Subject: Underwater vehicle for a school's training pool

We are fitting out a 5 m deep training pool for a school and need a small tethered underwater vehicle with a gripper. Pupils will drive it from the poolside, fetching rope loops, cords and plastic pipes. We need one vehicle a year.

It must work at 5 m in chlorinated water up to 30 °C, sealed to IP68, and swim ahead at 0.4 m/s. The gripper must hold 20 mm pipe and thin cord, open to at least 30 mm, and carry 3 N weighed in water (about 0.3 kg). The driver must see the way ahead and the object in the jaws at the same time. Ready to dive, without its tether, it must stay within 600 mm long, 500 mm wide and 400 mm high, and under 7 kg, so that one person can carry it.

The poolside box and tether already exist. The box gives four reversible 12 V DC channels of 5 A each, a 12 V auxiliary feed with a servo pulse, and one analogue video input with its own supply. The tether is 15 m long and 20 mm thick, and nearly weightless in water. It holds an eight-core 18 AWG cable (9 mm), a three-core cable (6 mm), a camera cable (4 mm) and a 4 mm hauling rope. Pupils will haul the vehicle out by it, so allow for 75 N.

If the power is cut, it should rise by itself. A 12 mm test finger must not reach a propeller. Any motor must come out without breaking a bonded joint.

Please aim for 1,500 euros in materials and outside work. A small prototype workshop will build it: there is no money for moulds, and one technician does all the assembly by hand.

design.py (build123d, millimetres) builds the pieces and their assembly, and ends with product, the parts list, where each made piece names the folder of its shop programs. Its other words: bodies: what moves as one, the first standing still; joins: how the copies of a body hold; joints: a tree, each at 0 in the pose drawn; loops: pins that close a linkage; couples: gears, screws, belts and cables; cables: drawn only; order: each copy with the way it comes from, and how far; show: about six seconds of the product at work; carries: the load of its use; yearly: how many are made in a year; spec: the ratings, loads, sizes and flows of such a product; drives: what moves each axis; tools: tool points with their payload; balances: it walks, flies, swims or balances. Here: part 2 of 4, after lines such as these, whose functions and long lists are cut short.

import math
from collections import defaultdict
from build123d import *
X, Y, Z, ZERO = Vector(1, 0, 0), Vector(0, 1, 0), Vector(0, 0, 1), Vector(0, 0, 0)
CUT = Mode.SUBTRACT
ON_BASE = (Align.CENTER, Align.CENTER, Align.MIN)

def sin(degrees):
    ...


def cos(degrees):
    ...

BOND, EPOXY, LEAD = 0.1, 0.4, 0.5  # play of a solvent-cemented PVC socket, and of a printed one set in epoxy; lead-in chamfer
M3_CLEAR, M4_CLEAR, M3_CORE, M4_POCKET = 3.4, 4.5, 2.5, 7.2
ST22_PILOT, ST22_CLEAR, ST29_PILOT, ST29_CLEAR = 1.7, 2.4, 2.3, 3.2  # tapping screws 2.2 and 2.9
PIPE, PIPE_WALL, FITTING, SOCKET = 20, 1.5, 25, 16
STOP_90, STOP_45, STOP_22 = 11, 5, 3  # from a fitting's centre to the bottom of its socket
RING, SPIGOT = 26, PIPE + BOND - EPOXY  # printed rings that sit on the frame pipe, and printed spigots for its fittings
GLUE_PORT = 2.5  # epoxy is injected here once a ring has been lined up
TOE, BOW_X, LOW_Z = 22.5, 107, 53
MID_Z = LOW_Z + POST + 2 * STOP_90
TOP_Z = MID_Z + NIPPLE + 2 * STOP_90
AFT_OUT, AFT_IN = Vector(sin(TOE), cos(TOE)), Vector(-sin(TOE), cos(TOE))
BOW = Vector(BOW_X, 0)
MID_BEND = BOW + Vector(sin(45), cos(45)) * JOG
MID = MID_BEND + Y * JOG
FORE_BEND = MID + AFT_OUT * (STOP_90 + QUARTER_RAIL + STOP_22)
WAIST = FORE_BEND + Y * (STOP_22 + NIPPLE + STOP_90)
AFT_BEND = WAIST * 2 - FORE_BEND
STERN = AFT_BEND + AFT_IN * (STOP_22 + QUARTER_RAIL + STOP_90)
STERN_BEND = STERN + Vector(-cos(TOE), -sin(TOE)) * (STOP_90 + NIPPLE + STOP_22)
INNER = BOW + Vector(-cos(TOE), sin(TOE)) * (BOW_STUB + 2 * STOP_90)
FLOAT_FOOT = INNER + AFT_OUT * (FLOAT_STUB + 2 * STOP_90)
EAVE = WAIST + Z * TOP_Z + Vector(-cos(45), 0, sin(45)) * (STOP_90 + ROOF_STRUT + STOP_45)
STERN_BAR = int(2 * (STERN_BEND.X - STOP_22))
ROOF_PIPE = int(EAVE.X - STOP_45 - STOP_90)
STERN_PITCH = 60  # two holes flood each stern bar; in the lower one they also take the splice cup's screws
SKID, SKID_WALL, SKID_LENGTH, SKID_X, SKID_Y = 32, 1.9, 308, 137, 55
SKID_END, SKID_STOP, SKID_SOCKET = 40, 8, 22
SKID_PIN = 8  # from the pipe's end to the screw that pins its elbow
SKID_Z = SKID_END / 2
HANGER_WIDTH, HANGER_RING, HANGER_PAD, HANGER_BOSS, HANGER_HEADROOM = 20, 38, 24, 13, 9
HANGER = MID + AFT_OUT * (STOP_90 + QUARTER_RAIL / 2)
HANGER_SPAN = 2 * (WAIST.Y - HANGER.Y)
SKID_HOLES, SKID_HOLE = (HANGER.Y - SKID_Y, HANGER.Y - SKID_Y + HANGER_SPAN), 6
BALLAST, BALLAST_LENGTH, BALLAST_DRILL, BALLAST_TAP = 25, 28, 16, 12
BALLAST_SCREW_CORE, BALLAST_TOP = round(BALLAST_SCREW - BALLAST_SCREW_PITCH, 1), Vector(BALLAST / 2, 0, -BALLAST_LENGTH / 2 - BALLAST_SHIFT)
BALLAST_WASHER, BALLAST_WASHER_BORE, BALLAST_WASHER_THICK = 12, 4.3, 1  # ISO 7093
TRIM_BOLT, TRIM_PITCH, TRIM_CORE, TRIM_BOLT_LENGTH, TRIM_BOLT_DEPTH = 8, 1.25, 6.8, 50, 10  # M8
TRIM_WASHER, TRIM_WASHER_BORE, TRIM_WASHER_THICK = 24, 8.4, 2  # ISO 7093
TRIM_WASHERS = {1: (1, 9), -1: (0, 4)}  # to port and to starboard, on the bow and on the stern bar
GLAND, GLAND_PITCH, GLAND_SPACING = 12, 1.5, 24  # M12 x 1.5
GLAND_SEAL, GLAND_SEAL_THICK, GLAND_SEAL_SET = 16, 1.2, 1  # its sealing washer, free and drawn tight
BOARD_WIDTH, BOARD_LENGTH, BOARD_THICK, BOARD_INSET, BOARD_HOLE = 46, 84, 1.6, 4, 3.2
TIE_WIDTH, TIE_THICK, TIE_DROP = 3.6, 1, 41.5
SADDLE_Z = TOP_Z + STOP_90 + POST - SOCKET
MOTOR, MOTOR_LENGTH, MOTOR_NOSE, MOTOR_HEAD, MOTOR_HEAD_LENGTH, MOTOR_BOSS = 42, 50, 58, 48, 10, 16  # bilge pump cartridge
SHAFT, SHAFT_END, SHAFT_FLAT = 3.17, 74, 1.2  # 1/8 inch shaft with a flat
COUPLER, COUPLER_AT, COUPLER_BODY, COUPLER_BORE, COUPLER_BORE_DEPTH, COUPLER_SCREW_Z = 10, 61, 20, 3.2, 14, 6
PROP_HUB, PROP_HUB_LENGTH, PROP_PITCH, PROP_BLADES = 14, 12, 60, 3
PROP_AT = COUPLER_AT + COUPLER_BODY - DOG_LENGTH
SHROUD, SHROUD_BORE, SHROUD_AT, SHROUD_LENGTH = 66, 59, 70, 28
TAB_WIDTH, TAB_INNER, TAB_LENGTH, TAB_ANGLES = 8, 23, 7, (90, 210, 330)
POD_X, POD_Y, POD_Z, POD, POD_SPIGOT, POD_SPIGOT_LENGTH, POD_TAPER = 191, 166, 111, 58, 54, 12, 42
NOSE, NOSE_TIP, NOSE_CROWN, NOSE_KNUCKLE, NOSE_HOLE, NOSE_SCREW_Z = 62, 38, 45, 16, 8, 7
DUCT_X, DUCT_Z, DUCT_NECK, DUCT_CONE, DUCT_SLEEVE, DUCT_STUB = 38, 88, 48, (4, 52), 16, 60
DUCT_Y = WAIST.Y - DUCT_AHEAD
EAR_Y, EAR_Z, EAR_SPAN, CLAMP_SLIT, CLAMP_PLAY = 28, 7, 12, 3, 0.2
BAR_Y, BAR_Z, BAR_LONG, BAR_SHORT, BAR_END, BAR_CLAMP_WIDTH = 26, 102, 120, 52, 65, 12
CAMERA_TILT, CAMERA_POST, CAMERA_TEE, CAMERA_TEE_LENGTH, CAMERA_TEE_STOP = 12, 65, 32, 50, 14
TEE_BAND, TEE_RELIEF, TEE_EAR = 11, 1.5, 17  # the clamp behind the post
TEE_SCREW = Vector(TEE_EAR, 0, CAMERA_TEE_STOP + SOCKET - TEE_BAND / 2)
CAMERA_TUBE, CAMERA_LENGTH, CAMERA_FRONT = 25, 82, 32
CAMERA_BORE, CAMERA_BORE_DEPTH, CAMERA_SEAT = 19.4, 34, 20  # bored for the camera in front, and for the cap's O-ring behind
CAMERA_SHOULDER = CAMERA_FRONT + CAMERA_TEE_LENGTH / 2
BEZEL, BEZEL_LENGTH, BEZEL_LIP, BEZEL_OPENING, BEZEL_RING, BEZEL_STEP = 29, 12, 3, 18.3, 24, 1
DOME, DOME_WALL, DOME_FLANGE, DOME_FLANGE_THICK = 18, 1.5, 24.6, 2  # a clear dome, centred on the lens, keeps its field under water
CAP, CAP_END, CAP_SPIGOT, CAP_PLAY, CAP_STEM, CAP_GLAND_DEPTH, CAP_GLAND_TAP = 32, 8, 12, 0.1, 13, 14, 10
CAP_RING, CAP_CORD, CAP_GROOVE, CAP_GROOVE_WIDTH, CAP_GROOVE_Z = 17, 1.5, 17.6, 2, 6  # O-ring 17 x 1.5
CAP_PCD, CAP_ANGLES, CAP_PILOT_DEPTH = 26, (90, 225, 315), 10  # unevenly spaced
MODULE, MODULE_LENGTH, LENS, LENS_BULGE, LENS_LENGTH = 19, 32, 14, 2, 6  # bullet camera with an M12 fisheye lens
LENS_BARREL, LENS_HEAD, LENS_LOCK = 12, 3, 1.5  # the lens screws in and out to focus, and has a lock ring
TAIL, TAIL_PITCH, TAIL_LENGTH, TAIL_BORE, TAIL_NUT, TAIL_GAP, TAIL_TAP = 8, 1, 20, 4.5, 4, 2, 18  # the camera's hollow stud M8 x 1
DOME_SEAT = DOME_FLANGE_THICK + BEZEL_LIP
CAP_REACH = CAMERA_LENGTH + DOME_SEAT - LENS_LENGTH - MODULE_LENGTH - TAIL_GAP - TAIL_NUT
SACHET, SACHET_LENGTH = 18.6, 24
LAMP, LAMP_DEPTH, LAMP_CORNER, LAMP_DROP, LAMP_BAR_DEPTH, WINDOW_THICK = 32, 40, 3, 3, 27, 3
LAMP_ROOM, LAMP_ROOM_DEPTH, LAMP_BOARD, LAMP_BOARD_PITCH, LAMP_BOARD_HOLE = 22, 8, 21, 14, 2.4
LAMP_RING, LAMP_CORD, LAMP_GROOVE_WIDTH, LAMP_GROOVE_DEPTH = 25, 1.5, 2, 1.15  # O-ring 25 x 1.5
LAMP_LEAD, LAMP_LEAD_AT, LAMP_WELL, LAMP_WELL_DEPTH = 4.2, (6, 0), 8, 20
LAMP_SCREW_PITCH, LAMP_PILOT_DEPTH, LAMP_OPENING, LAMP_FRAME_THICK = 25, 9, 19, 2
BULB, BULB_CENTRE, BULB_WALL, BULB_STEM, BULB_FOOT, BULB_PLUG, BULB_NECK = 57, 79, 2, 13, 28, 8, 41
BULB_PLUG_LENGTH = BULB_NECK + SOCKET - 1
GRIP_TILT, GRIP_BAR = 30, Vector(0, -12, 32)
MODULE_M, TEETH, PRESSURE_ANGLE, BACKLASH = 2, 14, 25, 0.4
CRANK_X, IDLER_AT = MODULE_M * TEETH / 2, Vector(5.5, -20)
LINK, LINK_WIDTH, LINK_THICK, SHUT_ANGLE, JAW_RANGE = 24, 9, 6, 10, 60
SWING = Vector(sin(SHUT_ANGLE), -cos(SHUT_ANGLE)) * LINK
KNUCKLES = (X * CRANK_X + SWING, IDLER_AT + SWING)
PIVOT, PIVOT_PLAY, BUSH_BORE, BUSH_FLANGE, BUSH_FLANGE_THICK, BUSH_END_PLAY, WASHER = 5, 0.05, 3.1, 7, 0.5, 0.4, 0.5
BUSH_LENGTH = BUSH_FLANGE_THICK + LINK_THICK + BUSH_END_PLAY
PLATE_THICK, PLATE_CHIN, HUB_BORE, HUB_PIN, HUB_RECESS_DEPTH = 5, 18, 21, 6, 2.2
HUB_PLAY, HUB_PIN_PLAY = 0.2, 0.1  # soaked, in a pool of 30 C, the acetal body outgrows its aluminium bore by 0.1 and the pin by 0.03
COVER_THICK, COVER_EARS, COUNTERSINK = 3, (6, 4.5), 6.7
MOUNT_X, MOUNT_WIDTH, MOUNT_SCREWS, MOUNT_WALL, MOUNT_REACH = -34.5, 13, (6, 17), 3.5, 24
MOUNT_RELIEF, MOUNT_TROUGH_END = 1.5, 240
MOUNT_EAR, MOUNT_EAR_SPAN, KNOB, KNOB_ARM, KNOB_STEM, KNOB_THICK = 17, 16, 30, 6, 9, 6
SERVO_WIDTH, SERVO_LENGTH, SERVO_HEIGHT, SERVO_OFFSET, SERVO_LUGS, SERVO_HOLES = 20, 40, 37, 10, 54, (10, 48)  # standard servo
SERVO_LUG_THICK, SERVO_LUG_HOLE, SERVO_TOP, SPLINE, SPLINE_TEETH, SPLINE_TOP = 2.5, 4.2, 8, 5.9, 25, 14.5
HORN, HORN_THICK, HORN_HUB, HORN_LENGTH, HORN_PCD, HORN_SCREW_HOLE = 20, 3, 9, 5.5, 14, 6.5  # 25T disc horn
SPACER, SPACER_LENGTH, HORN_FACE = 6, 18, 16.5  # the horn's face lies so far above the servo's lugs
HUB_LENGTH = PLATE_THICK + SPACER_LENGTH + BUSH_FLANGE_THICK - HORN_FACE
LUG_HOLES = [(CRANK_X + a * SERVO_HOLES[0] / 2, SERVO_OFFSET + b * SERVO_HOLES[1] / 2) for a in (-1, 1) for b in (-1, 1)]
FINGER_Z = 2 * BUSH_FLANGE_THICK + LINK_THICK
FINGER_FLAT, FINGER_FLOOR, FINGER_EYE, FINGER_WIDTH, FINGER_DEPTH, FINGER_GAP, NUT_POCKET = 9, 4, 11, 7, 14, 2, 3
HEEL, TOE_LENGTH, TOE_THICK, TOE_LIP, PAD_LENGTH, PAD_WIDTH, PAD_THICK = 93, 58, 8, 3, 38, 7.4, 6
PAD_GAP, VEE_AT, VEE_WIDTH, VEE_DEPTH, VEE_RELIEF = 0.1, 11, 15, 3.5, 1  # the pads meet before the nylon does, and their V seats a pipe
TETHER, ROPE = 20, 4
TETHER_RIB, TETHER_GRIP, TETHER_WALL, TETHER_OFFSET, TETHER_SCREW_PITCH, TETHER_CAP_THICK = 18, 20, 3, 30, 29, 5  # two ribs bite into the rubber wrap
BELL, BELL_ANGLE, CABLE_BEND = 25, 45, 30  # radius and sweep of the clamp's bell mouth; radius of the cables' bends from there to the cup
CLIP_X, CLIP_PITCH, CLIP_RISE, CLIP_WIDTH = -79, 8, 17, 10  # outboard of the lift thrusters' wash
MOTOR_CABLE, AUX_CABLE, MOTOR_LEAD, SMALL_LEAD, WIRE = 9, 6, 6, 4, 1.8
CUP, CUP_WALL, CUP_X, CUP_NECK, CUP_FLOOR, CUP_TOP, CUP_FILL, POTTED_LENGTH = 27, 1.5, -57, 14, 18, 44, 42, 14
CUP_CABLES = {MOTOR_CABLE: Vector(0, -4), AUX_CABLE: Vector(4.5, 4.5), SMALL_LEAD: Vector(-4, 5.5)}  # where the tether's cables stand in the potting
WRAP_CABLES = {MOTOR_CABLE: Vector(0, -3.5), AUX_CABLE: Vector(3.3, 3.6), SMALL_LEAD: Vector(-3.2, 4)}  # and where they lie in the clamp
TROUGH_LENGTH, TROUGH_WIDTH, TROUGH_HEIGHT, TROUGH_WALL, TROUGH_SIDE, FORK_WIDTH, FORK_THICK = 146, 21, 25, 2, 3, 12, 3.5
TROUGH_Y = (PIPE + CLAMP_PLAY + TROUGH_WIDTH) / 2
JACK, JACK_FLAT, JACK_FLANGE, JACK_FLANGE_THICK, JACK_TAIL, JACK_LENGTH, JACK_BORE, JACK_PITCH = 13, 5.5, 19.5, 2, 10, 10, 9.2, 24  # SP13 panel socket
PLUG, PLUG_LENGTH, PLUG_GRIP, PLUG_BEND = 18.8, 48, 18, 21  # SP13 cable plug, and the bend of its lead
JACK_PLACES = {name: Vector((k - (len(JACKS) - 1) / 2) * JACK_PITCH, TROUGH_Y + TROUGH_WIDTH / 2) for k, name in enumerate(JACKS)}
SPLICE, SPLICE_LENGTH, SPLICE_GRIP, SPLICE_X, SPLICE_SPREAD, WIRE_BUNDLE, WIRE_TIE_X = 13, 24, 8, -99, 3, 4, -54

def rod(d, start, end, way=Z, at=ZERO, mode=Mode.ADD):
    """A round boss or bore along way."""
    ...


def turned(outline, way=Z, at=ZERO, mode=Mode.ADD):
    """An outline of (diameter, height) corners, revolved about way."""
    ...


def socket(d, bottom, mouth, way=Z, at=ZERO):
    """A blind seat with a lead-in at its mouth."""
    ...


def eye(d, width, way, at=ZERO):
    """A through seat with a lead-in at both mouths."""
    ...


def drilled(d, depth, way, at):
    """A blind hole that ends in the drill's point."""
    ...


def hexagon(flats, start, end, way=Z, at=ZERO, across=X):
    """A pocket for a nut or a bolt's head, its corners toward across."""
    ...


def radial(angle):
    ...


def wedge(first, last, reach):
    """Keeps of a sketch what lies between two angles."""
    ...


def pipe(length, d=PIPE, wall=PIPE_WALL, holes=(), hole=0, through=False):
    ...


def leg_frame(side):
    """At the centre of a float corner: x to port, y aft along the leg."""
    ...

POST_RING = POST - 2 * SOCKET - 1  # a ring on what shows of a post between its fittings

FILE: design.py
def make_bar_clamp():
    """One ring on a bow post, and one behind it for the tool bar."""
    bar = Vector(0, BAR_Y, BAR_Z - (LOW_Z + MID_Z) / 2)
    with BuildPart() as part:
        rod(RING, -POST_RING / 2, POST_RING / 2)
        rod(RING, -BAR_CLAMP_WIDTH / 2, BAR_CLAMP_WIDTH / 2, X, bar)
        with BuildSketch(Plane.YZ):
            Polygon((0, -POST_RING / 2), (RING / 2, -POST_RING / 2), (bar.Y + 6, bar.Z - 11), (bar.Y, POST_RING / 2), (0, POST_RING / 2), align=None)
        extrude(amount=BAR_CLAMP_WIDTH / 2, both=True)
        eye(PIPE + EPOXY, POST_RING, Z)
        eye(PIPE + EPOXY, BAR_CLAMP_WIDTH, X, bar)
        rod(GLUE_PORT, 0, RING, X, mode=CUT)
        rod(GLUE_PORT, 0, RING, Y, bar, CUT)
    return part.part


def make_camera_tee():
    """The camera tube is bonded through its run; its slit branch clamps the post, so the camera pans and lifts off."""
    mouth, half = CAMERA_TEE_STOP + SOCKET, (Align.MIN, Align.CENTER, Align.MAX)
    with BuildPart() as part:
        rod(CAMERA_TEE, -CAMERA_TEE_LENGTH / 2, CAMERA_TEE_LENGTH / 2, X)
        rod(FITTING, 0, mouth)
        with Locations(Z * mouth):
            Box(TEE_EAR + 4.5, EAR_SPAN, TEE_BAND, align=half)
            Box(CAMERA_TEE, CLAMP_SLIT, TEE_BAND, align=half, mode=CUT)
        with Locations(Z * (mouth - TEE_BAND)):
            Box(CAMERA_TEE, CAMERA_TEE, TEE_RELIEF, align=half, mode=CUT)
        eye(CAMERA_TUBE + EPOXY, CAMERA_TEE_LENGTH, X)
        socket(PIPE + CLAMP_PLAY, CAMERA_TEE_STOP, mouth)
        rod(M3_CLEAR, -EAR_SPAN, EAR_SPAN, Y, TEE_SCREW, CUT)
    return part.part


CAP_HOLES = [radial(angle) * CAP_PCD / 2 for angle in CAP_ANGLES]


def make_camera_tube():
    """Bonded in the tee up to its shoulder. The dome shuts its front for good; its thick back takes the cap, behind a long lead-in for the O-ring."""
    with BuildPart() as part:
        turned([(CAMERA_BORE, 0), (CAMERA_TUBE - 2 * LEAD, 0), (CAMERA_TUBE, LEAD), (CAMERA_TUBE, CAMERA_SHOULDER), (CAP, CAMERA_SHOULDER), (CAP, CAMERA_LENGTH - LEAD),
                (CAP - 2 * LEAD, CAMERA_LENGTH), (CAMERA_SEAT + 2 * LEAD, CAMERA_LENGTH), (CAMERA_SEAT, CAMERA_LENGTH - 3 * LEAD), (CAMERA_SEAT, CAMERA_BORE_DEPTH + 1),
                (CAMERA_BORE, CAMERA_BORE_DEPTH)])
        for at in CAP_HOLES:
            drilled(ST22_PILOT, CAP_PILOT_DEPTH, -Z, at + Z * CAMERA_LENGTH)
    return part.part


def make_camera_bezel():
    with BuildPart() as part:
        turned([(BEZEL_OPENING, 0), (BEZEL_RING, 0), (BEZEL_RING, BEZEL_STEP), (BEZEL - 2, BEZEL_STEP), (BEZEL, BEZEL_STEP + 1), (BEZEL, BEZEL_LENGTH), (BEZEL_OPENING, BEZEL_LENGTH)])
        socket(CAMERA_TUBE + BOND, BEZEL_LIP, BEZEL_LENGTH)
    return part.part


def make_camera_window():
    """A flanged dome about the origin, which lies in the bezel's front face."""
    outer, inner = DOME / 2, DOME / 2 - DOME_WALL
    with BuildPart() as part:
        with BuildSketch(Plane.XZ):
            with BuildLine():
                CenterArc((0, 0), outer, 270, 90)
                CenterArc((0, 0), inner, 270, 90)
                Line((0, -outer), (0, -inner))
                Polyline((outer, 0), (outer, BEZEL_LIP), (DOME_FLANGE / 2, BEZEL_LIP), (DOME_FLANGE / 2, DOME_SEAT), (inner, DOME_SEAT), (inner, 0))
            make_face()
        revolve(axis=Axis.Z)
    return part.part


def make_camera_cap():
    """z = 0 bears on the tube's back. The camera screws into its stem, so the two draw out together: to focus, to set the picture upright, or to change the desiccant."""
    spigot, near, far = CAMERA_SEAT - CAP_PLAY, -CAP_GROOVE_Z + CAP_GROOVE_WIDTH / 2, -CAP_GROOVE_Z - CAP_GROOVE_WIDTH / 2
    with BuildPart() as part:
        turned([(0, CAP_END), (CAP - 2 * LEAD, CAP_END), (CAP, CAP_END - LEAD), (CAP, 0), (spigot, 0), (spigot, near), (CAP_GROOVE, near), (CAP_GROOVE, far), (spigot, far),
                (spigot, 1 - CAP_SPIGOT), (spigot - 2, -CAP_SPIGOT), (CAP_STEM, -CAP_SPIGOT), (CAP_STEM, LEAD - CAP_REACH), (CAP_STEM - 2 * LEAD, -CAP_REACH), (0, -CAP_REACH)])
        Hole((TAIL - TAIL_PITCH) / 2)
        rod(TAIL, -CAP_REACH, TAIL_TAP - CAP_REACH, mode=CUT)
        drilled(GLAND - GLAND_PITCH, CAP_GLAND_DEPTH, -Z, Z * CAP_END)
        rod(GLAND, CAP_END - CAP_GLAND_TAP, CAP_END, mode=CUT)
        with Locations(*CAP_HOLES):
            Hole(ST22_CLEAR / 2)
    return part.part


def make_camera():
    """Lens, lock ring, body, and a hollow stud that its lead leaves by."""
    back = LENS_LENGTH + MODULE_LENGTH
    with BuildPart() as part:
        with BuildSketch(Plane.XZ):
            with BuildLine():
                TangentArc((0, -LENS_BULGE), (LENS / 2 - 1, 0), tangent=(1, 0))
                Polyline((LENS / 2 - 1, 0), (LENS / 2, 0), (LENS / 2, LENS_HEAD), (0, LENS_HEAD), (0, -LENS_BULGE))
            make_face()
        revolve(axis=Axis.Z)
        rod(LENS_BARREL, LENS_HEAD, LENS_LENGTH)
        rod(LENS, LENS_LENGTH - LENS_LOCK, LENS_LENGTH)
        rod(MODULE, LENS_LENGTH, back)
        rod(TAIL, back, back + TAIL_LENGTH)
        rod(TAIL_BORE, back, back + TAIL_LENGTH, mode=CUT)
    return part.part


def make_desiccant():
    return pipe(SACHET_LENGTH, SACHET, (SACHET - CAP_STEM - CLAMP_PLAY) / 2)


LAMP_SCREWS = [(a * LAMP_SCREW_PITCH / 2, b * LAMP_SCREW_PITCH / 2) for a in (-1, 1) for b in (-1, 1)]
LAMP_BOARD_SCREWS = [(0, b * LAMP_BOARD_PITCH / 2) for b in (-1, 1)]


def make_lamp_body():
    """z = 0 is the sealing face; the tool bar enters from -x."""
    with BuildPart() as part:
        with BuildSketch():
            RectangleRounded(LAMP, LAMP, LAMP_CORNER)
        extrude(amount=-LAMP_DEPTH)
        rod(LAMP_ROOM, -LAMP_ROOM_DEPTH, 0, mode=CUT)
        with BuildSketch():
            Circle((LAMP_RING + LAMP_CORD + LAMP_GROOVE_WIDTH) / 2)
            Circle((LAMP_RING + LAMP_CORD - LAMP_GROOVE_WIDTH) / 2, mode=CUT)
        extrude(amount=-LAMP_GROOVE_DEPTH, mode=CUT)
        rod(LAMP_WELL, -LAMP_ROOM_DEPTH - LAMP_WELL_DEPTH, 0, at=LAMP_LEAD_AT, mode=CUT)
        rod(LAMP_LEAD, -LAMP_DEPTH, 0, at=LAMP_LEAD_AT, mode=CUT)
        for at in LAMP_SCREWS:
            drilled(ST22_PILOT, LAMP_PILOT_DEPTH, -Z, at)
        for x, y in LAMP_BOARD_SCREWS:
            drilled(ST22_PILOT, 6, -Z, (x, y, -LAMP_ROOM_DEPTH))
        rod(PIPE + BOND, LAMP / 2 - SOCKET, LAMP / 2, -X, (0, LAMP_DROP, -LAMP_BAR_DEPTH), CUT)
    return part.part


def lamp_sheet(thick, opening):
    with BuildPart() as part:
        with BuildSketch():
            RectangleRounded(LAMP, LAMP, LAMP_CORNER)
            with Locations(*LAMP_SCREWS):
                Circle(ST22_CLEAR / 2, mode=CUT)
            if opening:
                RectangleRounded(opening, opening, LAMP_CORNER, mode=CUT)
        extrude(amount=thick)
    return part.part


def make_lamp_window():
    return lamp_sheet(WINDOW_THICK, 0)


def make_lamp_frame():
    return lamp_sheet(LAMP_FRAME_THICK, LAMP_OPENING)


def make_lamp_board():
    with BuildPart() as part:
        with BuildSketch():
            Circle(LAMP_BOARD / 2)
            with Locations(*LAMP_BOARD_SCREWS):
                Circle(LAMP_BOARD_HOLE / 2, mode=CUT)
        extrude(amount=BOARD_THICK)
    return part.part


def make_bulb():
    """A hollow trim float: ball, cone, stem, flared foot, and a spigot for its elbow."""
    def ball(r):
        shoulder = (r * cos(35), BULB_CENTRE - r * sin(35))
        ThreePointArc(shoulder, (r, BULB_CENTRE), (0, BULB_CENTRE + r))
        return shoulder

    stem, bore, flare = BULB_STEM / 2, (BULB_PLUG + EPOXY) / 2, (sin(35), cos(35))
    with BuildPart() as part:
        with BuildSketch(Plane.XZ):
            with BuildLine():
                Spline((stem, 26), (stem + 2.5, BULB_NECK), ball(BULB / 2), tangents=((0, 1), flare))
                Line((stem, 26), (stem, 16))
                Spline((stem, 16), (BULB_FOOT / 2, 3), tangents=((0, -1), (sin(50), -cos(50))))
                Polyline((BULB_FOOT / 2, 3), (BULB_FOOT / 2, 0), (SPIGOT / 2, 0), (SPIGOT / 2, 2 - SOCKET), (PIPE / 2 - 1, 1 - SOCKET), (bore, 1 - SOCKET), (bore, BULB_NECK),
                         ball(BULB / 2 - BULB_WALL))
                Line((0, BULB_CENTRE + BULB / 2), (0, BULB_CENTRE + BULB / 2 - BULB_WALL))
            make_face()
        revolve(axis=Axis.Z)
    return part.part


def make_bulb_plug():
    """A steel rod that seals the bulb, and carries a knock through its slim stem."""
    with BuildPart() as part:
        rod(BULB_PLUG, 0, BULB_PLUG_LENGTH)
    return part.part


# ---------------------------------------------------------------- gripper
PLATE_PIVOTS = [(-CRANK_X, 0), (IDLER_AT.X, IDLER_AT.Y), (-IDLER_AT.X, IDLER_AT.Y)]
MOUNT_HOLES = [(MOUNT_X, y) for y in MOUNT_SCREWS]
HORN_HOLES = [radial(45 + 90 * k) * HORN_PCD / 2 for k in range(4)]


def make_gripper_plate():
    top, ear = LUG_HOLES[1][1] + 5, MOUNT_SCREWS[1] + 5
    with BuildPart() as part:
        with BuildSketch() as outline:
            Polygon((MOUNT_X - 7, 1), (-31, -2), (-29, -10), (-22, -PLATE_CHIN), (-11, -PLATE_CHIN), (-11, -25), (11, -25), (11, -PLATE_CHIN), (22, -PLATE_CHIN),
                    (30, -8), (30, 10), (25, 16), (25, top), (3, top), (3, 14), (MOUNT_X + 12, 14), (MOUNT_X + 6, ear), (MOUNT_X - 7, ear), align=None)
            fillet(outline.vertices(), 2.5)
            with Locations((CRANK_X, 0)):
                Circle(HUB_BORE / 2, mode=CUT)
            with Locations(*PLATE_PIVOTS, *LUG_HOLES):
                Circle(3 / 2, mode=CUT)
            with Locations(*MOUNT_HOLES):
                Circle(ST29_CLEAR / 2, mode=CUT)
        extrude(amount=PLATE_THICK)
    return part.part


def make_gripper_cover():
    """Screwed down on the three bushes; it ties the pivots together and bears the pin of the crank's hub."""
    with BuildPart() as part:
        with BuildSketch() as outline:
            top, low = COVER_EARS
            Polygon((-CRANK_X - top, top), (-CRANK_X - top, -top / 2), (-IDLER_AT.X - low + 1, IDLER_AT.Y - low), (IDLER_AT.X + low - 1, IDLER_AT.Y - low),
                    (CRANK_X + top, -top / 2), (CRANK_X + top, top), align=None)
            fillet(outline.vertices(), low)
            with Locations(*PLATE_PIVOTS):
                Circle(BUSH_BORE / 2, mode=CUT)
            with Locations((CRANK_X, 0)):
                Circle(HUB_PIN / 2, mode=CUT)
        extrude(amount=COVER_THICK)
    return part.part


HUB_TOP = HUB_LENGTH + BUSH_LENGTH - BUSH_FLANGE_THICK + COVER_THICK


def make_crank_hub():
    """Lies between horn and drive crank. Its body runs in the plate and its pin in the cover, which take the crank's side load once their play is used up."""
    body, pin = HUB_BORE - HUB_PLAY, HUB_PIN - HUB_PIN_PLAY
    with BuildPart() as part:
        turned([(0, 0), (body - 2 * LEAD, 0), (body, LEAD), (body, HUB_LENGTH), (pin, HUB_LENGTH), (pin, HUB_TOP - LEAD), (pin - 2 * LEAD, HUB_TOP), (0, HUB_TOP)])
        rod(HORN_SCREW_HOLE, 0, HUB_RECESS_DEPTH, mode=CUT)
        with Locations(*HORN_HOLES):
            Hole(M3_CLEAR / 2)
    return part.part


def make_gripper_mount():
    """A slit collar on the tool bar, a trough under the centre tee, and a pad for the plate. A relief parts the trough from the collar's upper jaw."""
    collar, trough = PIPE + 2 * MOUNT_WALL, FITTING + 2 * 3
    ear = Vector(MOUNT_X, GRIP_BAR.Y - MOUNT_EAR, GRIP_BAR.Z)
    with BuildPart() as part:
        with BuildSketch(Plane.YZ.offset(MOUNT_X)):
            with Locations((GRIP_BAR.Y, GRIP_BAR.Z)):
                Circle(collar / 2)
                Rectangle(MOUNT_EAR + 6, MOUNT_EAR_SPAN, align=(Align.MAX, Align.CENTER))
            Polygon((MOUNT_SCREWS[0] - 4.5, 0), (MOUNT_SCREWS[1] + 4.5, 0), (MOUNT_SCREWS[1] + 4.5, 11), (GRIP_BAR.Y + 10, GRIP_BAR.Z + 8), (GRIP_BAR.Y, GRIP_BAR.Z - 11),
                    (MOUNT_SCREWS[0] - 4.5, 15), align=None)
        extrude(amount=MOUNT_WIDTH / 2, both=True)
        with BuildSketch(Plane.YZ.offset(MOUNT_X + MOUNT_WIDTH / 2 - 3)):
            with Locations((GRIP_BAR.Y, GRIP_BAR.Z)):
                Circle(trough / 2)
                wedge(90 + GRIP_TILT + CAMERA_TILT, MOUNT_TROUGH_END, trough)
        extrude(amount=MOUNT_REACH - MOUNT_X - MOUNT_WIDTH / 2 + 3)
        rod(FITTING + EPOXY, MOUNT_X + MOUNT_WIDTH / 2, MOUNT_REACH, X, GRIP_BAR, CUT)
        eye(PIPE + CLAMP_PLAY, MOUNT_WIDTH, X, GRIP_BAR + X * MOUNT_X)
        with Locations(ear):
            Box(MOUNT_WIDTH, MOUNT_EAR + 2, CLAMP_SLIT, mode=CUT)
        with Locations(ear + Vector(MOUNT_WIDTH / 2, 0, -CLAMP_SLIT / 2)):
            Box(MOUNT_RELIEF, 2 * MOUNT_EAR, trough, align=(Align.MIN, Align.CENTER, Align.MIN), mode=CUT)
        rod(M4_CLEAR, -MOUNT_EAR_SPAN, MOUNT_EAR_SPAN, at=ear, mode=CUT)
        rod(10, MOUNT_EAR_SPAN / 2, trough, at=ear, mode=CUT)
        hexagon(M4_POCKET, -MOUNT_EAR_SPAN / 2, -MOUNT_EAR_SPAN / 2 + NUT_POCKET, at=ear)
        for at in MOUNT_HOLES:
            rod(ST29_PILOT, 0, 12.5, at=at, mode=CUT)
    return part.part


def make_clamp_knob():
    with BuildPart() as part:
        rod(9, 0, KNOB_STEM)
        with BuildSketch(Plane.XY.offset(KNOB_STEM)):
            Circle(6.5)
            for angle in (45, 135):
                SlotOverall(KNOB, KNOB_ARM, rotation=angle)
        extrude(amount=KNOB_THICK)
        rod(M4_CLEAR, 0, KNOB_STEM + KNOB_THICK, mode=CUT)
        hexagon(M4_POCKET, KNOB_STEM + KNOB_THICK - NUT_POCKET, KNOB_STEM + KNOB_THICK)
    return part.part


def crank(phase, mirrored):
    """A sector of six involute teeth, and an arm for the finger."""
    pitch, step = CRANK_X, 360 / TEETH
    root, base, tip = pitch - 1.25 * MODULE_M, pitch * cos(PRESSURE_ANGLE), pitch + MODULE_M

    def flank(r, middle, side):
        def involute(radius):
            angle = math.acos(base / max(radius, base))
            return math.tan(angle) - angle
        half = (math.pi * MODULE_M - BACKLASH) / 4 / pitch + involute(pitch) - involute(r)
        return radial(middle + side * math.degrees(half)) * r

    with BuildPart() as part:
        with BuildSketch():
            Circle(root)
            SlotCenterPoint(SWING / 2, SWING, LINK_WIDTH)
            for k in range(-4, 2):
                middle = 180 + (k + phase) * step
                with BuildLine():
                    for side in (-1, 1):
                        Line(ZERO, flank(base, middle, side))
                        ThreePointArc(*[flank(r, middle, side) for r in (base, pitch, tip)])
                    Line(flank(tip, middle, -1), flank(tip, middle, 1))
                make_face()
            with Locations(SWING):
                Circle(PIVOT / 2, mode=CUT)
            Circle((PIVOT if mirrored else HUB_PIN) / 2, mode=CUT)
        extrude(amount=LINK_THICK)
        if mirrored:
            mirror(about=Plane.YZ, mode=Mode.REPLACE)
        else:
            with Locations(*[at + Z * LINK_THICK for at in HORN_HOLES]):
                CounterSinkHole(M3_CLEAR / 2, COUNTERSINK / 2, counter_sink_angle=90)
    return part.part


def make_drive_crank():
    return crank(0, False)


def make_follower_crank():
    return crank(0.5, True)


def make_idler_link():
    with BuildPart() as part:
        with BuildSketch():
            SlotCenterPoint((LINK / 2, 0), (LINK, 0), LINK_WIDTH)
            with Locations((0, 0), (LINK, 0)):
                Circle(PIVOT / 2, mode=CUT)
        extrude(amount=LINK_THICK)
    return part.part


def make_pivot_bush():
    barrel = PIVOT - PIVOT_PLAY
    with BuildPart() as part:
        turned([(BUSH_BORE, 0), (BUSH_FLANGE, 0), (BUSH_FLANGE, BUSH_FLANGE_THICK), (barrel, BUSH_FLANGE_THICK), (barrel, BUSH_LENGTH - 0.3),
                (barrel - 0.6, BUSH_LENGTH), (BUSH_BORE, BUSH_LENGTH)])
    return part.part


VEE = [(VEE_AT - VEE_WIDTH / 2, 0), (VEE_AT + VEE_WIDTH / 2, 0), (VEE_AT, VEE_DEPTH)]


def toe_frame():
    """At the heel's underside: x runs forward along the toe, which is level, y up, z across the finger."""
    return Plane((0, -HEEL, FINGER_Z), x_dir=(0, -sin(GRIP_TILT), cos(GRIP_TILT)), z_dir=-X)

def finger(mirrored):
    """Two eyes for crank and idler, a slim shank, and a toe that points forward. A wall backs the pad; its lip keeps a rope from sliding off."""
    def toe(along, up):
        p = toe_frame().from_local_coords((along, up))
        return p.Y, p.Z

    front, neck = FINGER_Z + FINGER_DEPTH, KNUCKLES[1].Y - 6
    instep = (FINGER_DEPTH - (TOE_THICK + PAD_THICK) * sin(GRIP_TILT)) / cos(GRIP_TILT)
    top, sole = TOE_THICK + PAD_THICK, toe_frame()
    with BuildPart() as part:
        with BuildSketch(Plane.YZ.offset(FINGER_GAP)) as side:
            Polygon((neck + 6, FINGER_Z), toe(0, 0), toe(TOE_LENGTH - 6, 0), toe(TOE_LENGTH, 4), toe(TOE_LENGTH, top + TOE_LIP), toe(TOE_LENGTH - 6, top + TOE_LIP),
                    toe(TOE_LENGTH - 9, top), toe(instep, top), (neck - 12, front), (neck, FINGER_Z + FINGER_FLAT), (neck + 6, FINGER_Z + FINGER_FLAT), align=None)
            fillet(side.vertices().sort_by_distance((*toe(0, 0), 0))[0], 5)
            fillet(side.vertices().sort_by_distance((*toe(TOE_LENGTH, top + TOE_LIP), 0))[0], 2.5)
        extrude(amount=FINGER_WIDTH)
        with BuildSketch(Plane(sole.from_local_coords((TOE_LENGTH - PAD_LENGTH, TOE_THICK)), x_dir=sole.x_dir, z_dir=sole.y_dir)) as seat:
            Rectangle(TOE_LENGTH, PAD_GAP + PAD_WIDTH, align=(Align.MIN, Align.MIN))
        extrude(seat.sketch, amount=top, mode=CUT)
        with BuildSketch(Plane(sole.from_local_coords((TOE_LENGTH - PAD_LENGTH, 0)), x_dir=sole.x_dir, z_dir=sole.y_dir)):
            with Locations((0, PAD_GAP + VEE_RELIEF)):
                Polygon(*VEE, align=None)
        extrude(amount=TOE_THICK, mode=CUT)
        with BuildSketch(Plane.XY.offset(FINGER_Z)):
            SlotCenterPoint((KNUCKLES[0] + KNUCKLES[1]) / 2, KNUCKLES[0], FINGER_EYE)
            Polygon(KNUCKLES[1] + X * 5, KNUCKLES[1] + Vector(-2, 5), (FINGER_GAP, neck + 6), (FINGER_GAP, neck - 10), (FINGER_GAP + FINGER_WIDTH, neck - 10), align=None)
        extrude(amount=FINGER_FLAT)
        for at in KNUCKLES:
            rod(M3_CLEAR - 0.2, 0, front, at=at, mode=CUT)
            hexagon(5.7, FINGER_Z + FINGER_FLOOR, front, at=at)
        if mirrored:
            mirror(about=Plane.YZ, mode=Mode.REPLACE)
    return part.part


def make_port_finger():
    return finger(False)


def make_starboard_finger():
    return finger(True)


def make_finger_pad():
    """Lies on the toe, and stands proud of it toward the other finger, along y = 0: a V for a pipe, and ahead of it a flat for a cord."""
    with BuildPart() as part:
        with BuildSketch():
            Rectangle(PAD_LENGTH, PAD_WIDTH, align=(Align.MIN, Align.MIN))
            Polygon(*VEE, align=None, mode=CUT)
        extrude(amount=PAD_THICK)
    return part.part


def spline(play):
    with BuildSketch() as teeth:
        Polygon(*[radial(180 * k / SPLINE_TEETH) * (SPLINE / 2 + play - 0.3 * (k % 2)) for k in range(2 * SPLINE_TEETH)], align=None)
    return teeth.sketch


def make_servo_case():
    """z = 0 is the lugs' face, and the output lies on the z axis."""
    with BuildPart() as part:
        with BuildSketch(Plane.XY.offset(SERVO_TOP)):
            with Locations((0, SERVO_OFFSET)):
                RectangleRounded(SERVO_WIDTH, SERVO_LENGTH, 1.5)
        extrude(amount=-SERVO_HEIGHT)
        with BuildSketch():
            with Locations((0, SERVO_OFFSET)):
                RectangleRounded(SERVO_WIDTH - 1, SERVO_LUGS, 1.5)
                with GridLocations(*SERVO_HOLES, 2, 2):
                    Circle(SERVO_LUG_HOLE / 2, mode=CUT)
        extrude(amount=-SERVO_LUG_THICK)
        turned([(0, SERVO_TOP), (18, SERVO_TOP), (18, SERVO_TOP + 1), (13, SERVO_TOP + 1), (13, SERVO_TOP + 2), (0, SERVO_TOP + 2)])
        rod(SPLINE + 0.15, 0, SPLINE_TOP, mode=CUT)
    return part.part


def make_servo_output():
    with BuildPart() as part:
        rod(SPLINE + 0.1, 0.1, SERVO_TOP + 2.5)
        extrude(spline(0), amount=SPLINE_TOP, dir=Z)
        rod(SPLINE + 1, 0, 0.1, mode=CUT)
        rod(3, SPLINE_TOP - 6, SPLINE_TOP, mode=CUT)
    return part.part


def make_servo_horn():
    with BuildPart() as part:
        turned([(0, 0), (HORN_HUB, 0), (HORN_HUB, HORN_LENGTH - HORN_THICK), (HORN, HORN_LENGTH - HORN_THICK), (HORN, HORN_LENGTH), (0, HORN_LENGTH)])
        extrude(spline(0.02), amount=SPLINE_TOP - HORN_FACE + HORN_LENGTH, dir=Z, mode=CUT)
        Hole(M3_CLEAR / 2)
        for at in HORN_HOLES:
            rod(3, 0, HORN_LENGTH, at=at, mode=CUT)
    return part.part


def make_servo_spacer():
    return pipe(SPACER_LENGTH, SPACER, (SPACER - M3_CLEAR) / 2)


# ---------------------------------------------------------------- tether
def tether_shell(at):
    """The half of the tether's seat that lies toward +x of the place at: a straight grip, and above it a bell mouth with a round rim."""
    end, bore = TETHER_GRIP / 2, TETHER / 2
    centre, lip = Vector(bore + BELL, end), radial(180 - BELL_ANGLE)
    with BuildPart() as half:
        with BuildSketch(Plane.YZ):
            with BuildLine():
                Polyline((bore, end), (bore, -end), (bore + TETHER_WALL, -end), (bore + TETHER_WALL, end))
                for radius in (BELL, BELL - TETHER_WALL):
                    CenterArc(centre, radius, 180 - BELL_ANGLE, BELL_ANGLE)
                TangentArc(centre + lip * BELL, centre + lip * (BELL - TETHER_WALL), tangent=radial(90 - BELL_ANGLE))
            make_face()
        revolve(axis=Axis(ZERO, -Z), revolution_arc=180)
    add(at * half.part)


def tether_seat(at):
    """The grip's bore, with two ribs."""
    half = [(TETHER, 2), (TETHER_RIB, 3), (TETHER_RIB, 4), (TETHER, 5), (TETHER, TETHER_GRIP / 2), (0, TETHER_GRIP / 2)]
    turned([(d, -z) for d, z in reversed(half)] + half, at=at, mode=CUT)


def make_tether_clamp():
    """A ring on the upper stern bar, and half of the tether's seat beside it. It holds the cables still before the potting, and takes no hauling load."""
    with BuildPart() as part:
        with BuildSketch():
            Circle(RING / 2)
            Rectangle(TETHER_OFFSET, PIPE, align=(Align.MIN, Align.CENTER))
            with Locations((TETHER_OFFSET, 0)):
                Rectangle(11, TETHER_SCREW_PITCH + 8, align=(Align.MAX, Align.CENTER))
        extrude(amount=TETHER_GRIP / 2, both=True)
        tether_shell(Pos(X=TETHER_OFFSET) * Rot(Z=180))
        eye(PIPE + EPOXY, TETHER_GRIP, Z)
        tether_seat(X * TETHER_OFFSET)
        rod(GLUE_PORT, 0, RING, -X, mode=CUT)
        for side in (-1, 1):
            rod(ST29_PILOT, 0, 9.5, -X, (TETHER_OFFSET, side * TETHER_SCREW_PITCH / 2, 0), CUT)
    return part.part


def make_tether_cap():
    with BuildPart() as part:
        with BuildSketch():
            Circle(TETHER / 2 + TETHER_WALL)
            RectangleRounded(2 * TETHER_CAP_THICK, TETHER_SCREW_PITCH + 8, 2)
            split(bisect_by=Plane.YZ)
        extrude(amount=TETHER_GRIP / 2, both=True)
        tether_shell(Pos())
        tether_seat(ZERO)
        for side in (-1, 1):
            rod(ST29_CLEAR, 0, TETHER_CAP_THICK, X, Y * side * TETHER_SCREW_PITCH / 2, CUT)
            rod(6.5, TETHER_CAP_THICK, TETHER, X, Y * side * TETHER_SCREW_PITCH / 2, CUT)
    return part.part


def make_tether_wrap():
    """Where the foam sleeve ends, rubber tape is wound between and round the three cables to a solid plug, which the clamp squeezes on their jackets."""
    with BuildPart() as part:
        with BuildSketch():
            Circle(TETHER / 2)
            for d, at in WRAP_CABLES.items():
                with Locations(at):
                    Circle(d / 2, mode=CUT)
        extrude(amount=TETHER_GRIP / 2, both=True)
    return part.part


def cup_room(play, mode):
    """The hollow of the trough below its brim, and of the cup that stands on it."""
    at, bore, neck = Vector(CUP_X, TROUGH_Y), CUP - 2 * CUP_WALL - play, CUP_NECK - play
    with Locations((0, TROUGH_Y, 0)):
        Box(TROUGH_LENGTH - 2 * TROUGH_WALL, TROUGH_WIDTH - 2 * TROUGH_SIDE, TROUGH_HEIGHT - 2 * TROUGH_WALL, mode=mode)
    turned([(0, 0), (neck, 0), (neck, TROUGH_HEIGHT / 2), (bore, CUP_FLOOR + CUP_WALL), (bore, CUP_FILL), (0, CUP_FILL)], at=at, mode=mode)


def jack_tail(at, way, across, play, mode=Mode.ADD):
    """The round tail of a panel socket, with the flat that clocks it."""
    with BuildSketch(Plane(at, x_dir=across, z_dir=way)) as section:
        Circle(JACK / 2 + play)
        with Locations((JACK_FLAT + play, 0)):
            Rectangle(JACK, JACK, align=(Align.MIN, Align.CENTER), mode=CUT)
    extrude(section.sketch, amount=JACK_TAIL, dir=-way, mode=mode)


def make_splice_cup():
    """The tether's end: its cables enter the cup, and their cores run along the trough to six sockets. Two forks and screws hold it on the lower stern bar."""
    at, seat = Vector(CUP_X, TROUGH_Y), PIPE + CLAMP_PLAY
    with BuildPart() as part:
        with Locations((0, TROUGH_Y, 0)):
            Box(TROUGH_LENGTH, TROUGH_WIDTH, TROUGH_HEIGHT)
        turned([(0, TROUGH_HEIGHT / 2), (TROUGH_WIDTH - 2, TROUGH_HEIGHT / 2), (CUP, CUP_FLOOR), (CUP, CUP_TOP), (0, CUP_TOP)], at=at)
        for x in (-STERN_PITCH / 2, STERN_PITCH / 2):
            with BuildSketch(Plane.YZ.offset(x)):
                with Locations((-FORK_WIDTH / 2, 0)):
                    Rectangle(FORK_WIDTH / 2 + seat / 2 + TROUGH_SIDE, seat + 2 * FORK_THICK, align=(Align.MIN, Align.CENTER))
                SlotCenterPoint((-seat, 0), (0, 0), seat, mode=CUT)
            extrude(amount=FORK_WIDTH / 2, both=True)
            rod(M4_CLEAR, -seat, seat, at=X * x, mode=CUT)
        cup_room(0, CUT)
        socket(CUP - 2 * CUP_WALL, CUP_FILL, CUP_TOP, at=at)
        with Locations((CUP_X + CUP / 2, TROUGH_Y, 0)):
            Box(TROUGH_LENGTH / 2 - TROUGH_WALL - CUP_X - CUP / 2, TROUGH_WIDTH - 2 * TROUGH_SIDE, TROUGH_HEIGHT, align=(Align.MIN, Align.CENTER, Align.MIN), mode=CUT)
        for place in JACK_PLACES.values():
            jack_tail(place, Y, Z, EPOXY / 2, CUT)
    return part.part


def make_lead_clip():
    """Sits on the roof pipe; the leads of servo, camera and lamp snap into its notches, clear of the lift propellers."""
    with BuildPart() as part:
        rod(RING, -CLIP_WIDTH / 2, CLIP_WIDTH / 2, X)
        with BuildSketch(Plane.XZ):
            with Locations((0, CLIP_RISE - 1)):
                RectangleRounded(3 * CLIP_PITCH, 9, 1)
            with Locations(*[(k * CLIP_PITCH, CLIP_RISE) for k in (-1, 0, 1)]):
                Circle((SMALL_LEAD + CLAMP_PLAY) / 2, mode=CUT)
                Rectangle(SMALL_LEAD - 0.8, 5, align=(Align.CENTER, Align.MIN), mode=CUT)
        extrude(amount=CLIP_WIDTH / 2, both=True)
        eye(PIPE + EPOXY, CLIP_WIDTH, X)
    return part.part


def pipe_tie(d):
    """A cable tie round a frame pipe and what lies along it, of diameter d."""
    reach = (PIPE + d) / 2
    touch = radial(math.degrees(math.acos((PIPE - d) / 2 / reach)))
    big, small = touch * PIPE / 2, touch * d / 2 + X * reach
    with BuildPart() as part:
        with BuildSketch():
            with BuildLine():
                ThreePointArc(big, (-PIPE / 2, 0), (big.X, -big.Y))
                Line((big.X, -big.Y), (small.X, -small.Y))
                ThreePointArc((small.X, -small.Y), (reach + d / 2, 0), small)
                Line(small, big)
            inside = make_face()
            offset(amount=TIE_THICK)
            with Locations((0, PIPE / 2 + 2)):
                Rectangle(5, 3)
            add(inside, mode=CUT)
        extrude(amount=1.25, both=True)
    return part.part


def make_lead_tie():
    return pipe_tie(MOTOR_LEAD)


def make_wire_tie():
    return pipe_tie(WIRE_BUNDLE)


def make_splice_tie():
    return pipe_tie(SPLICE)


def make_potting():
    """Poured in two goes: the trough, and when that has set, the cup."""
    with BuildPart() as part:
        cup_room(BOND, Mode.ADD)
        for d, at in CUP_CABLES.items():
            rod(d, CUP_FILL - POTTED_LENGTH, CUP_FILL, at=at + Vector(CUP_X, TROUGH_Y), mode=CUT)
        for place in JACK_PLACES.values():
            jack_tail(place, Y, Z, BOND / 2, CUT)
    return part.part


SPLICE_WIRES = [radial(120 * k) * SPLICE_SPREAD for k in range(3)]


def make_servo_splice():
    """A sleeve full of epoxy: the jacket ends in it, and the three joints lie apart, soldered solid, so that no water gets along the lead."""
    with BuildPart() as part:
        rod(SPLICE, 0, SPLICE_LENGTH)
        fillet(part.edges().filter_by(GeomType.CIRCLE), 1.5)
        rod(SMALL_LEAD, 0, SPLICE_GRIP, mode=CUT)
        for at in SPLICE_WIRES:
            rod(WIRE, SPLICE_LENGTH - SPLICE_GRIP, SPLICE_LENGTH, at=at, mode=CUT)
    return part.part


def make_lamp_potting():
    return pipe(LAMP_WELL_DEPTH, LAMP_WELL - BOND, (LAMP_WELL - BOND - SMALL_LEAD) / 2)


# ---------------------------------------------------------------- standard parts
def screw(d, length, head, height, kind):
    """kind: a "pan" head with a cross recess, a "button" or "sunk" head with a socket, or a "hex" head."""
    with BuildPart() as part:
        if kind == "sunk":
            turned([(0, 0), (head, 0), (d, -height), (0, -height)])
        elif kind == "hex":
            with BuildSketch():
                RegularPolygon(head / 2, 6, major_radius=False)
            extrude(amount=height)
        else:
            rod(head, 0, height)
            fillet(part.edges().sort_by(Axis.Z)[-1], height * (0.5 if kind == "pan" else 0.85))
        if kind == "pan":
            with Locations(Z * height):
                Box(head / 2, head / 8, height, mode=CUT)
                Box(head / 8, head / 2, height, mode=CUT)
        if kind == "button":
            hexagon(d * 2 / 3, height / 3, height)
        point = 0.8 * d if kind == "pan" else 0.12 * d
        turned([(0, 0), (d, 0), (d, point - length), (0.2 * d if kind == "pan" else 0.76 * d, -length), (0, -length)])
        if kind == "sunk":
            hexagon(d * 2 / 3, -height * 0.7, 0)
    return part.part


def nut(d, flats, height, collar=0):
    with BuildPart() as part:
        with BuildSketch():
            RegularPolygon(flats / 2, 6, major_radius=False)
        extrude(amount=height)
        if collar:
            turned([(0, height), (flats - 0.4, height), (flats - 0.4, collar - 0.5), (flats - 1.4, collar), (0, collar)])
        Hole(d / 2)
    return part.part


def make_set_screw():
    with BuildPart() as part:
        turned([(0, 0), (3, 0), (3, -3.6), (2.2, -4), (0, -4)])
        hexagon(1.5, -1.5, 0)
    return part.part


def make_washer():
    return pipe(WASHER, 7, 1.9)


def make_trim_washer():
    return pipe(TRIM_WASHER_THICK, TRIM_WASHER, (TRIM_WASHER - TRIM_WASHER_BORE) / 2)


def make_ballast_washer():
    return pipe(BALLAST_WASHER_THICK, BALLAST_WASHER, (BALLAST_WASHER - BALLAST_WASHER_BORE) / 2)


def make_jack():
    """z = 0 is the panel's face; a key in the bore turns the plug the right way."""
    with BuildPart() as part:
        jack_tail(ZERO, Z, X, 0)
        rod(JACK_FLANGE, 0, JACK_FLANGE_THICK)
        rod(JACK, 0, JACK_LENGTH)
        socket(JACK_BORE, JACK_FLANGE_THICK, JACK_LENGTH)
        with Locations((JACK_BORE / 2, 0, JACK_FLANGE_THICK)):
            Box(2, 1.2, JACK_LENGTH - JACK_FLANGE_THICK - 1, align=ON_BASE)
    return part.part


def make_plug():
    nose, start = JACK_BORE - 0.2, JACK_FLANGE_THICK + 1
    with BuildPart() as part:
        turned([(0, start), (nose, start), (nose, JACK_LENGTH), (JACK, JACK_LENGTH), (JACK, start), (PLUG, start), (PLUG, 16), (16, 17), (16, 33), (17, 33), (17, 42),
                (11, PLUG_LENGTH), (0, PLUG_LENGTH)])
        with Locations((JACK_BORE / 2, 0, start)):
            Box(2.4, 1.5, JACK_LENGTH - start, align=ON_BASE, mode=CUT)
        rod(MOTOR_LEAD + 0.5, PLUG_LENGTH - PLUG_GRIP, PLUG_LENGTH, mode=CUT)
    return part.part


def make_test_plug():
    with BuildPart() as part:
        turned([(0, -8), (GLAND - 2, -8), (GLAND, -7), (GLAND, 0), (GLAND_SEAL, 0), (GLAND_SEAL, 4), (GLAND_SEAL - 2, 5), (0, 5)])
        hexagon(6, 1, 5)
    return part.part


def o_ring(bore, cord):
    with BuildPart() as part:
        Torus((bore + cord) / 2, cord / 2)
    return part.part


def make_gland_seal():
    return pipe(GLAND_SEAL_THICK, GLAND_SEAL, (GLAND_SEAL - GLAND) / 2)


def make_gland():
    with BuildPart() as part:
        with BuildSketch():
            RegularPolygon(7.5, 6, major_radius=False)
        extrude(amount=3.5)
        turned([(0, -8), (GLAND, -8), (GLAND, 5.5), (16.7, 5.5), (16.7, 16), (15.9, 17), (GLAND, 22), (0, 22)])
        Hole(6.5 / 2)
    return part.part


# ---------------------------------------------------------------- places, joins and order of assembly
# "glue" is solvent cement between PVC pieces, primed cyanoacrylate under the rubber pads, double-sided tape under the desiccant, and epoxy elsewhere.
# Machine screws in tapped metal, the set screws among them, go in with medium thread-locker.
# The skid hangers and bar clamps go on dry, between the shoulders of two fittings. The skid or the tool bar, pushed through a pair, clocks them; then their epoxy is injected.
# The clamp screws of camera and gripper go in slack on the bench, and are tightened once their pipe is in
places, bodies, joins, order = defaultdict(list), defaultdict(list), [], []
STOPS = {"Tee": STOP_90, "White tee": STOP_90, "Cross": STOP_90, "Corner elbow": STOP_90, "Elbow 90": STOP_90, "Elbow 45": STOP_45, "Elbow 22": STOP_22}
SIDES = {1: "Port", -1: "Starboard"}


def xyz(v):
    return [round(c, 3) for c in Vector(v)]


def stand(at, z, x=None):
    """A place with its z axis along z, and its x axis along x."""
    return Location(Plane(at, x_dir=x, z_dir=z))


def way_of(place, way):
    return (place * Pos(way)).position - place.position


def point(place, at):
    return (place * Pos(Vector(at))).position


def copy(piece, at, body=None):
    places[piece].append(at)
    name = f"{piece}-{len(places[piece])}"
    if body:
        bodies[body].append(name)
    return name


def put(steps, piece, at, way=None, travel=25, body=None, **held):
    """One more copy of a piece: its place, the step that brings it from way, and what it is joined to."""
    name = copy(piece, at, body)
    steps.append({"put": [name], "from": xyz(way), "travel": travel} if way else {"put": [name]})
    joins.extend([name, other, kind] for kind, others in held.items() for other in others)
    return name


def drive_in(steps, piece, at, body=None):
    """A screw, nut or gland, which comes along its own axis."""
    return put(steps, piece, at, way_of(at, Z), 35, body)


def seal_in(steps, at, piece="Gland"):
    """A cable gland or test plug on its sealing washer."""
    drive_in(steps, "Gland seal", at)
    drive_in(steps, piece, at * Pos(Z=GLAND_SEAL_SET))


def bring(steps, group, its_steps, way, travel):
    steps += [{"group": group, "steps": its_steps}, {"put": ["@" + group], "from": xyz(way), "travel": travel}]


def node(plan, side, z=0):
    return Vector(side * plan.X, plan.Y, plan.Z + z)


def socket_place(at, first, second):
    """A fitting with one socket (or its run) along first, and its next along second."""
    first = first.normalized()
    return stand(at, second - first * first.dot(second), first)


def lay(steps, piece, start, a, b, holes=None):
    """A pipe, cemented into the fitting at a, that points to b; holes is the way that its holes face."""
    way = (b - a).normalized()
    return put(steps, piece, stand(a + way * STOPS[start.rpartition("-")[0]], way, holes), way, glue=[start])


def fit(steps, kind, pipe_name, a, b, first, second):
    """A fitting at b, cemented onto the pipe that comes from a."""
    return put(steps, kind, socket_place(b, first, second), (b - a).normalized(), glue=[pipe_name])


def turn(steps, kind, start, piece, a, b, c):
    """A pipe from a to b, and an elbow there that leads on to c."""
    return fit(steps, kind, lay(steps, piece, start, a, b), a, b, a - b, c - b)


def corner(steps, start, piece, a, b, c, up):
    """A pipe from a to b, and a three-way elbow there that leads on to c and along up."""
    first, second = (a - b, c - b) if (c - b).cross(a - b).dot(up) > 0 else (c - b, a - b)
    return fit(steps, "Corner elbow", lay(steps, piece, start, a, b), a, b, first, second)


def plan(side, z):
    return [node(p, side, z) for p in (STERN_BEND, STERN, AFT_BEND, WAIST, FORE_BEND, MID, BOW)]


def stern_bar(steps, z):
    return put(steps, "Stern bar", stand((-STERN_BAR / 2, STERN_BEND.Y, z), X, Z))


def hanger(steps, rail, side, aft):
    at = Pos(side * SKID_X, HANGER.Y + aft * HANGER_SPAN, SKID_Z) * Rot(Z=90 - 90 * side)
    way = -node(AFT_IN if aft else AFT_OUT, side)
    return put(steps, "Skid hanger B" if aft == (side > 0) else "Skid hanger A", at, way, 45, glue=[rail])


def ballast(side, aft):
    """A bar with its bolt and trim washers, slid in at the nearer end of the skid until its countersink shows under the hanger, and screwed up against the roof."""
    steps, out, under = [], Y if aft else -Y, Vector(side * SKID_X, SKID_Y + SKID_HOLES[aft], SKID_Z)
    at = stand(under + Z * ((SKID - BALLAST) / 2 - SKID_WALL) - out * BALLAST_TOP.Z, out, Z)
    stack = TRIM_WASHERS[side][aft] * TRIM_WASHER_THICK
    put(steps, "Ballast bar", at)
    handle, head = [], at * Pos(Z=TRIM_BOLT_LENGTH - TRIM_BOLT_DEPTH)
    put(handle, "Bolt M8x50", head)
    put(handle, "Nut M8", at * Pos(Z=stack), -out, 45)
    for k in reversed(range(TRIM_WASHERS[side][aft])):
        put(handle, "Trim washer", at * Pos(Z=k * TRIM_WASHER_THICK), -out, 25)
    label = f"{SIDES[side]} {'stern' if aft else 'bow'}"
    bring(steps, f"{label} trim", handle, out, 20)
    bring(order, f"{label} ballast", steps, out, SKID_LENGTH / 2)
    put(order, "Ballast washer", Pos(under + Z * HANGER_PAD), -X * side, 15)
    drive_in(order, "Screw M4x20", Pos(under + Z * (HANGER_PAD + BALLAST_WASHER_THICK)))


def lower_half(bar, side):
    """One side of the lower ring, from the stern forward, with its posts and its skid."""
    stern_bend, stern, aft_bend, _, fore_bend, mid, bow = plan(side, LOW_Z)
    last = fit(order, "Elbow 22", bar, stern_bend - X * side, stern_bend, -X * side, stern - stern_bend)
    stern_foot = corner(order, last, "Nipple", stern_bend, stern, aft_bend, Z)
    rail = lay(order, "Quarter rail", stern_foot, stern, aft_bend)
    hangers = [hanger(order, rail, side, True)]
    last = fit(order, "Elbow 22", rail, stern, aft_bend, stern - aft_bend, -Y)
    last = turn(order, "Elbow 22", last, "Side rail", aft_bend, fore_bend, mid)
    rail = lay(order, "Quarter rail", last, fore_bend, mid)
    hangers.append(hanger(order, rail, side, False))
    mid_foot = fit(order, "Tee", rail, fore_bend, mid, bow - mid, Z)
    inboard = -X * side
    put(order, "Skid", stand((side * SKID_X, SKID_Y, SKID_Z), Y, Z), Y, SKID_LENGTH, glue=hangers)
    for aft in (False, True):
        ballast(side, aft)
    for y, out in ((SKID_Y - SKID_STOP, -Y), (SKID_Y + SKID_LENGTH + SKID_STOP, Y)):
        at = stand((side * SKID_X, y, SKID_Z), inboard, -out)
        put(order, "Skid end", at, out, 30)
        drive_in(order, "Tapping screw 2.9x9.5", at * Pos(SKID_STOP + SKID_PIN, 0, SKID_END / 2))
    bow_foot = fit(order, "Tee", lay(order, "Bow rail", mid_foot, mid, bow), mid, bow, Z, mid - bow)
    return [lay(order, "Post", foot, at, at + Z) for foot, at in ((bow_foot, bow), (mid_foot, mid), (stern_foot, stern))]


joints, drives = [], []
# At the tether's end a motor gets 9 V at 5 A, turns 3000 rpm and stalls at 9 A: 8 N from a pod, about 5 N from a slotted cone
THRUSTER = {"rated": 0.075, "peak": 0.14, "speed": 18000, "brake": False}


def thruster(steps, name, at, propeller_piece, shroud_piece):
    """Motor, coupler, propeller and shroud in a pod or duct that stands at that place."""
    out = way_of(at, Z)
    case, rotor = copy("Motor case", at), copy("Motor rotor", at, name)
    bench = [{"put": [case, rotor]}]
    put(bench, "Coupler", at * Pos(Z=COUPLER_AT), out, 25, name)
    drive_in(bench, "Set screw", at * stand((SHAFT_FLAT + 4, 0, COUPLER_AT + COUPLER_SCREW_Z), X), name)
    bring(steps, f"{name} motor", bench, -out, 105)
    put(steps, propeller_piece, at * Pos(Z=PROP_AT), out, 25, name)
    drive_in(steps, "Lock nut M4", at * Pos(Z=PROP_AT + PROP_HUB_LENGTH), name)
    put(steps, shroud_piece, at * Pos(Z=SHROUD_AT), out, 35)
    for angle in TAB_ANGLES:
        drive_in(steps, "Tapping screw 2.2x9.5", at * stand(radial(angle) * SHROUD / 2 + Z * (SHROUD_AT + TAB_LENGTH / 2), radial(angle)))
    joints.append({"name": name, "type": "hinge", "on": "frame", "moves": name, "at": xyz(point(at, Z * MOTOR_NOSE)), "axis": xyz(out)})
    drives.append({"joint": name, "by": [case, rotor], **THRUSTER})
    return case


def middle_level(posts, side):
    """The middle rail with its lift thruster, and the pod on its outer side, lowered onto the three posts."""
    steps, label, hand = [], SIDES[side], "Right propeller" if side > 0 else "Left propeller"
    bow, bend_at, mid, waist, stern = [node(p, side, MID_Z) for p in (BOW, MID_BEND, MID, Vector(MID.X, WAIST.Y), STERN)]
    mid_cross = put(steps, "Cross", stand(mid, Z, Y))
    last = turn(steps, "Elbow 45", mid_cross, "Nipple", mid, bend_at, bow)
    bow_tee = fit(steps, "Tee", lay(steps, "Nipple", last, bend_at, bow), bend_at, bow, Z, bend_at - bow)
    waist_cross = fit(steps, "Cross", lay(steps, "Mid rail", mid_cross, mid, waist), mid, waist, Y, X)
    stern_tee = fit(steps, "Tee", lay(steps, "Mid rail", waist_cross, waist, stern), waist, stern, Z, -Y)
    stub = lay(steps, "Duct stub", waist_cross, waist, waist - X * side)

    lift, at = [], Pos(side * DUCT_X, DUCT_Y, DUCT_Z)
    duct = put(lift, "Lift duct" if side > 0 else "Starboard lift duct", at, glue=[stub])
    joins.append([duct, thruster(lift, f"{label.lower()} lift", at, hand, "Lift shroud"), "clamp"])
    drive_in(lift, "Screw M3x16", at * stand((side * EAR_SPAN / 2, EAR_Y + 1, EAR_Z), X * side))
    drive_in(lift, "Lock nut M3", at * stand((-side * EAR_SPAN / 2, EAR_Y + 1, EAR_Z), -X * side, Z))
    bring(steps, f"{label} lift thruster", lift, -X * side, 80)

    unit, at = [], stand((side * POD_X, POD_Y, POD_Z), Y, -X)
    put(unit, f"{label} pod", at, glue=[waist_cross])
    thruster(unit, f"{label.lower()} surge", at, hand, "Pod shroud")
    put(unit, "Pod nose", at, -Y, 40)
    for way in (Y, -Y):
        drive_in(unit, "Tapping screw 2.2x9.5", at * stand(way * NOSE / 2 + Z * NOSE_SCREW_Z, way))
    bring(steps, f"{label} surge thruster", unit, X * side, 35)

    bring(order, f"{label} middle rail", steps, Z, 60)
    heads = (bow_tee, mid_cross, stern_tee)
    joins.extend([head, post, "glue"] for head, post in zip(heads, posts))
    return [lay(order, "Nipple", head, at, at + Z) for head, at in zip(heads, (bow, mid, stern))]


def upper_half(steps, first, nipples, side):
    """One side of the upper ring from the stern forward, with its float post and roof strut."""
    stern_bend, stern, aft_bend, waist, fore_bend, mid, bow = plan(side, TOP_Z)
    inner, foot, eave = node(INNER, side, TOP_Z), node(FLOAT_FOOT, side, TOP_Z), node(EAVE, side)
    stern_head = corner(steps, first, "Nipple", stern_bend, stern, aft_bend, -Z)
    last = turn(steps, "Elbow 22", stern_head, "Quarter rail", stern, aft_bend, waist)
    roof_tee = fit(steps, "Tee", lay(steps, "Nipple", last, aft_bend, waist), aft_bend, waist, Y, eave - waist)
    last = turn(steps, "Elbow 22", roof_tee, "Nipple", waist, fore_bend, mid)
    mid_head = fit(steps, "Tee", lay(steps, "Quarter rail", last, fore_bend, mid), fore_bend, mid, bow - mid, -Z)
    bow_head = corner(steps, mid_head, "Bow rail", mid, bow, inner, -Z)
    last = turn(steps, "Elbow 90", bow_head, "Bow stub", bow, inner, foot)
    last = turn(steps, "Elbow 90", last, "Float stub", inner, foot, foot + Z)
    saddle = put(steps, "Float saddle", Pos(foot.X, foot.Y, SADDLE_Z), Z, glue=[lay(steps, "Post", last, foot, foot + Z)])
    last = turn(steps, "Elbow 45", roof_tee, "Roof strut", waist, eave, eave - X * side)
    roof = lay(steps, "Roof pipe", last, eave, eave - X * side)
    cradle = put(steps, f"{SIDES[side]} cradle", leg_frame(side), -X * side, ROOF_PIPE, glue=[roof])
    if side < 0:
        put(steps, "Lead clip", Pos(CLIP_X, EAVE.Y, EAVE.Z), X, ROOF_PIPE, glue=[roof])
    joins.extend([head, nipple, "glue"] for head, nipple in zip((bow_head, mid_head, stern_head), nipples))
    return roof, saddle, cradle
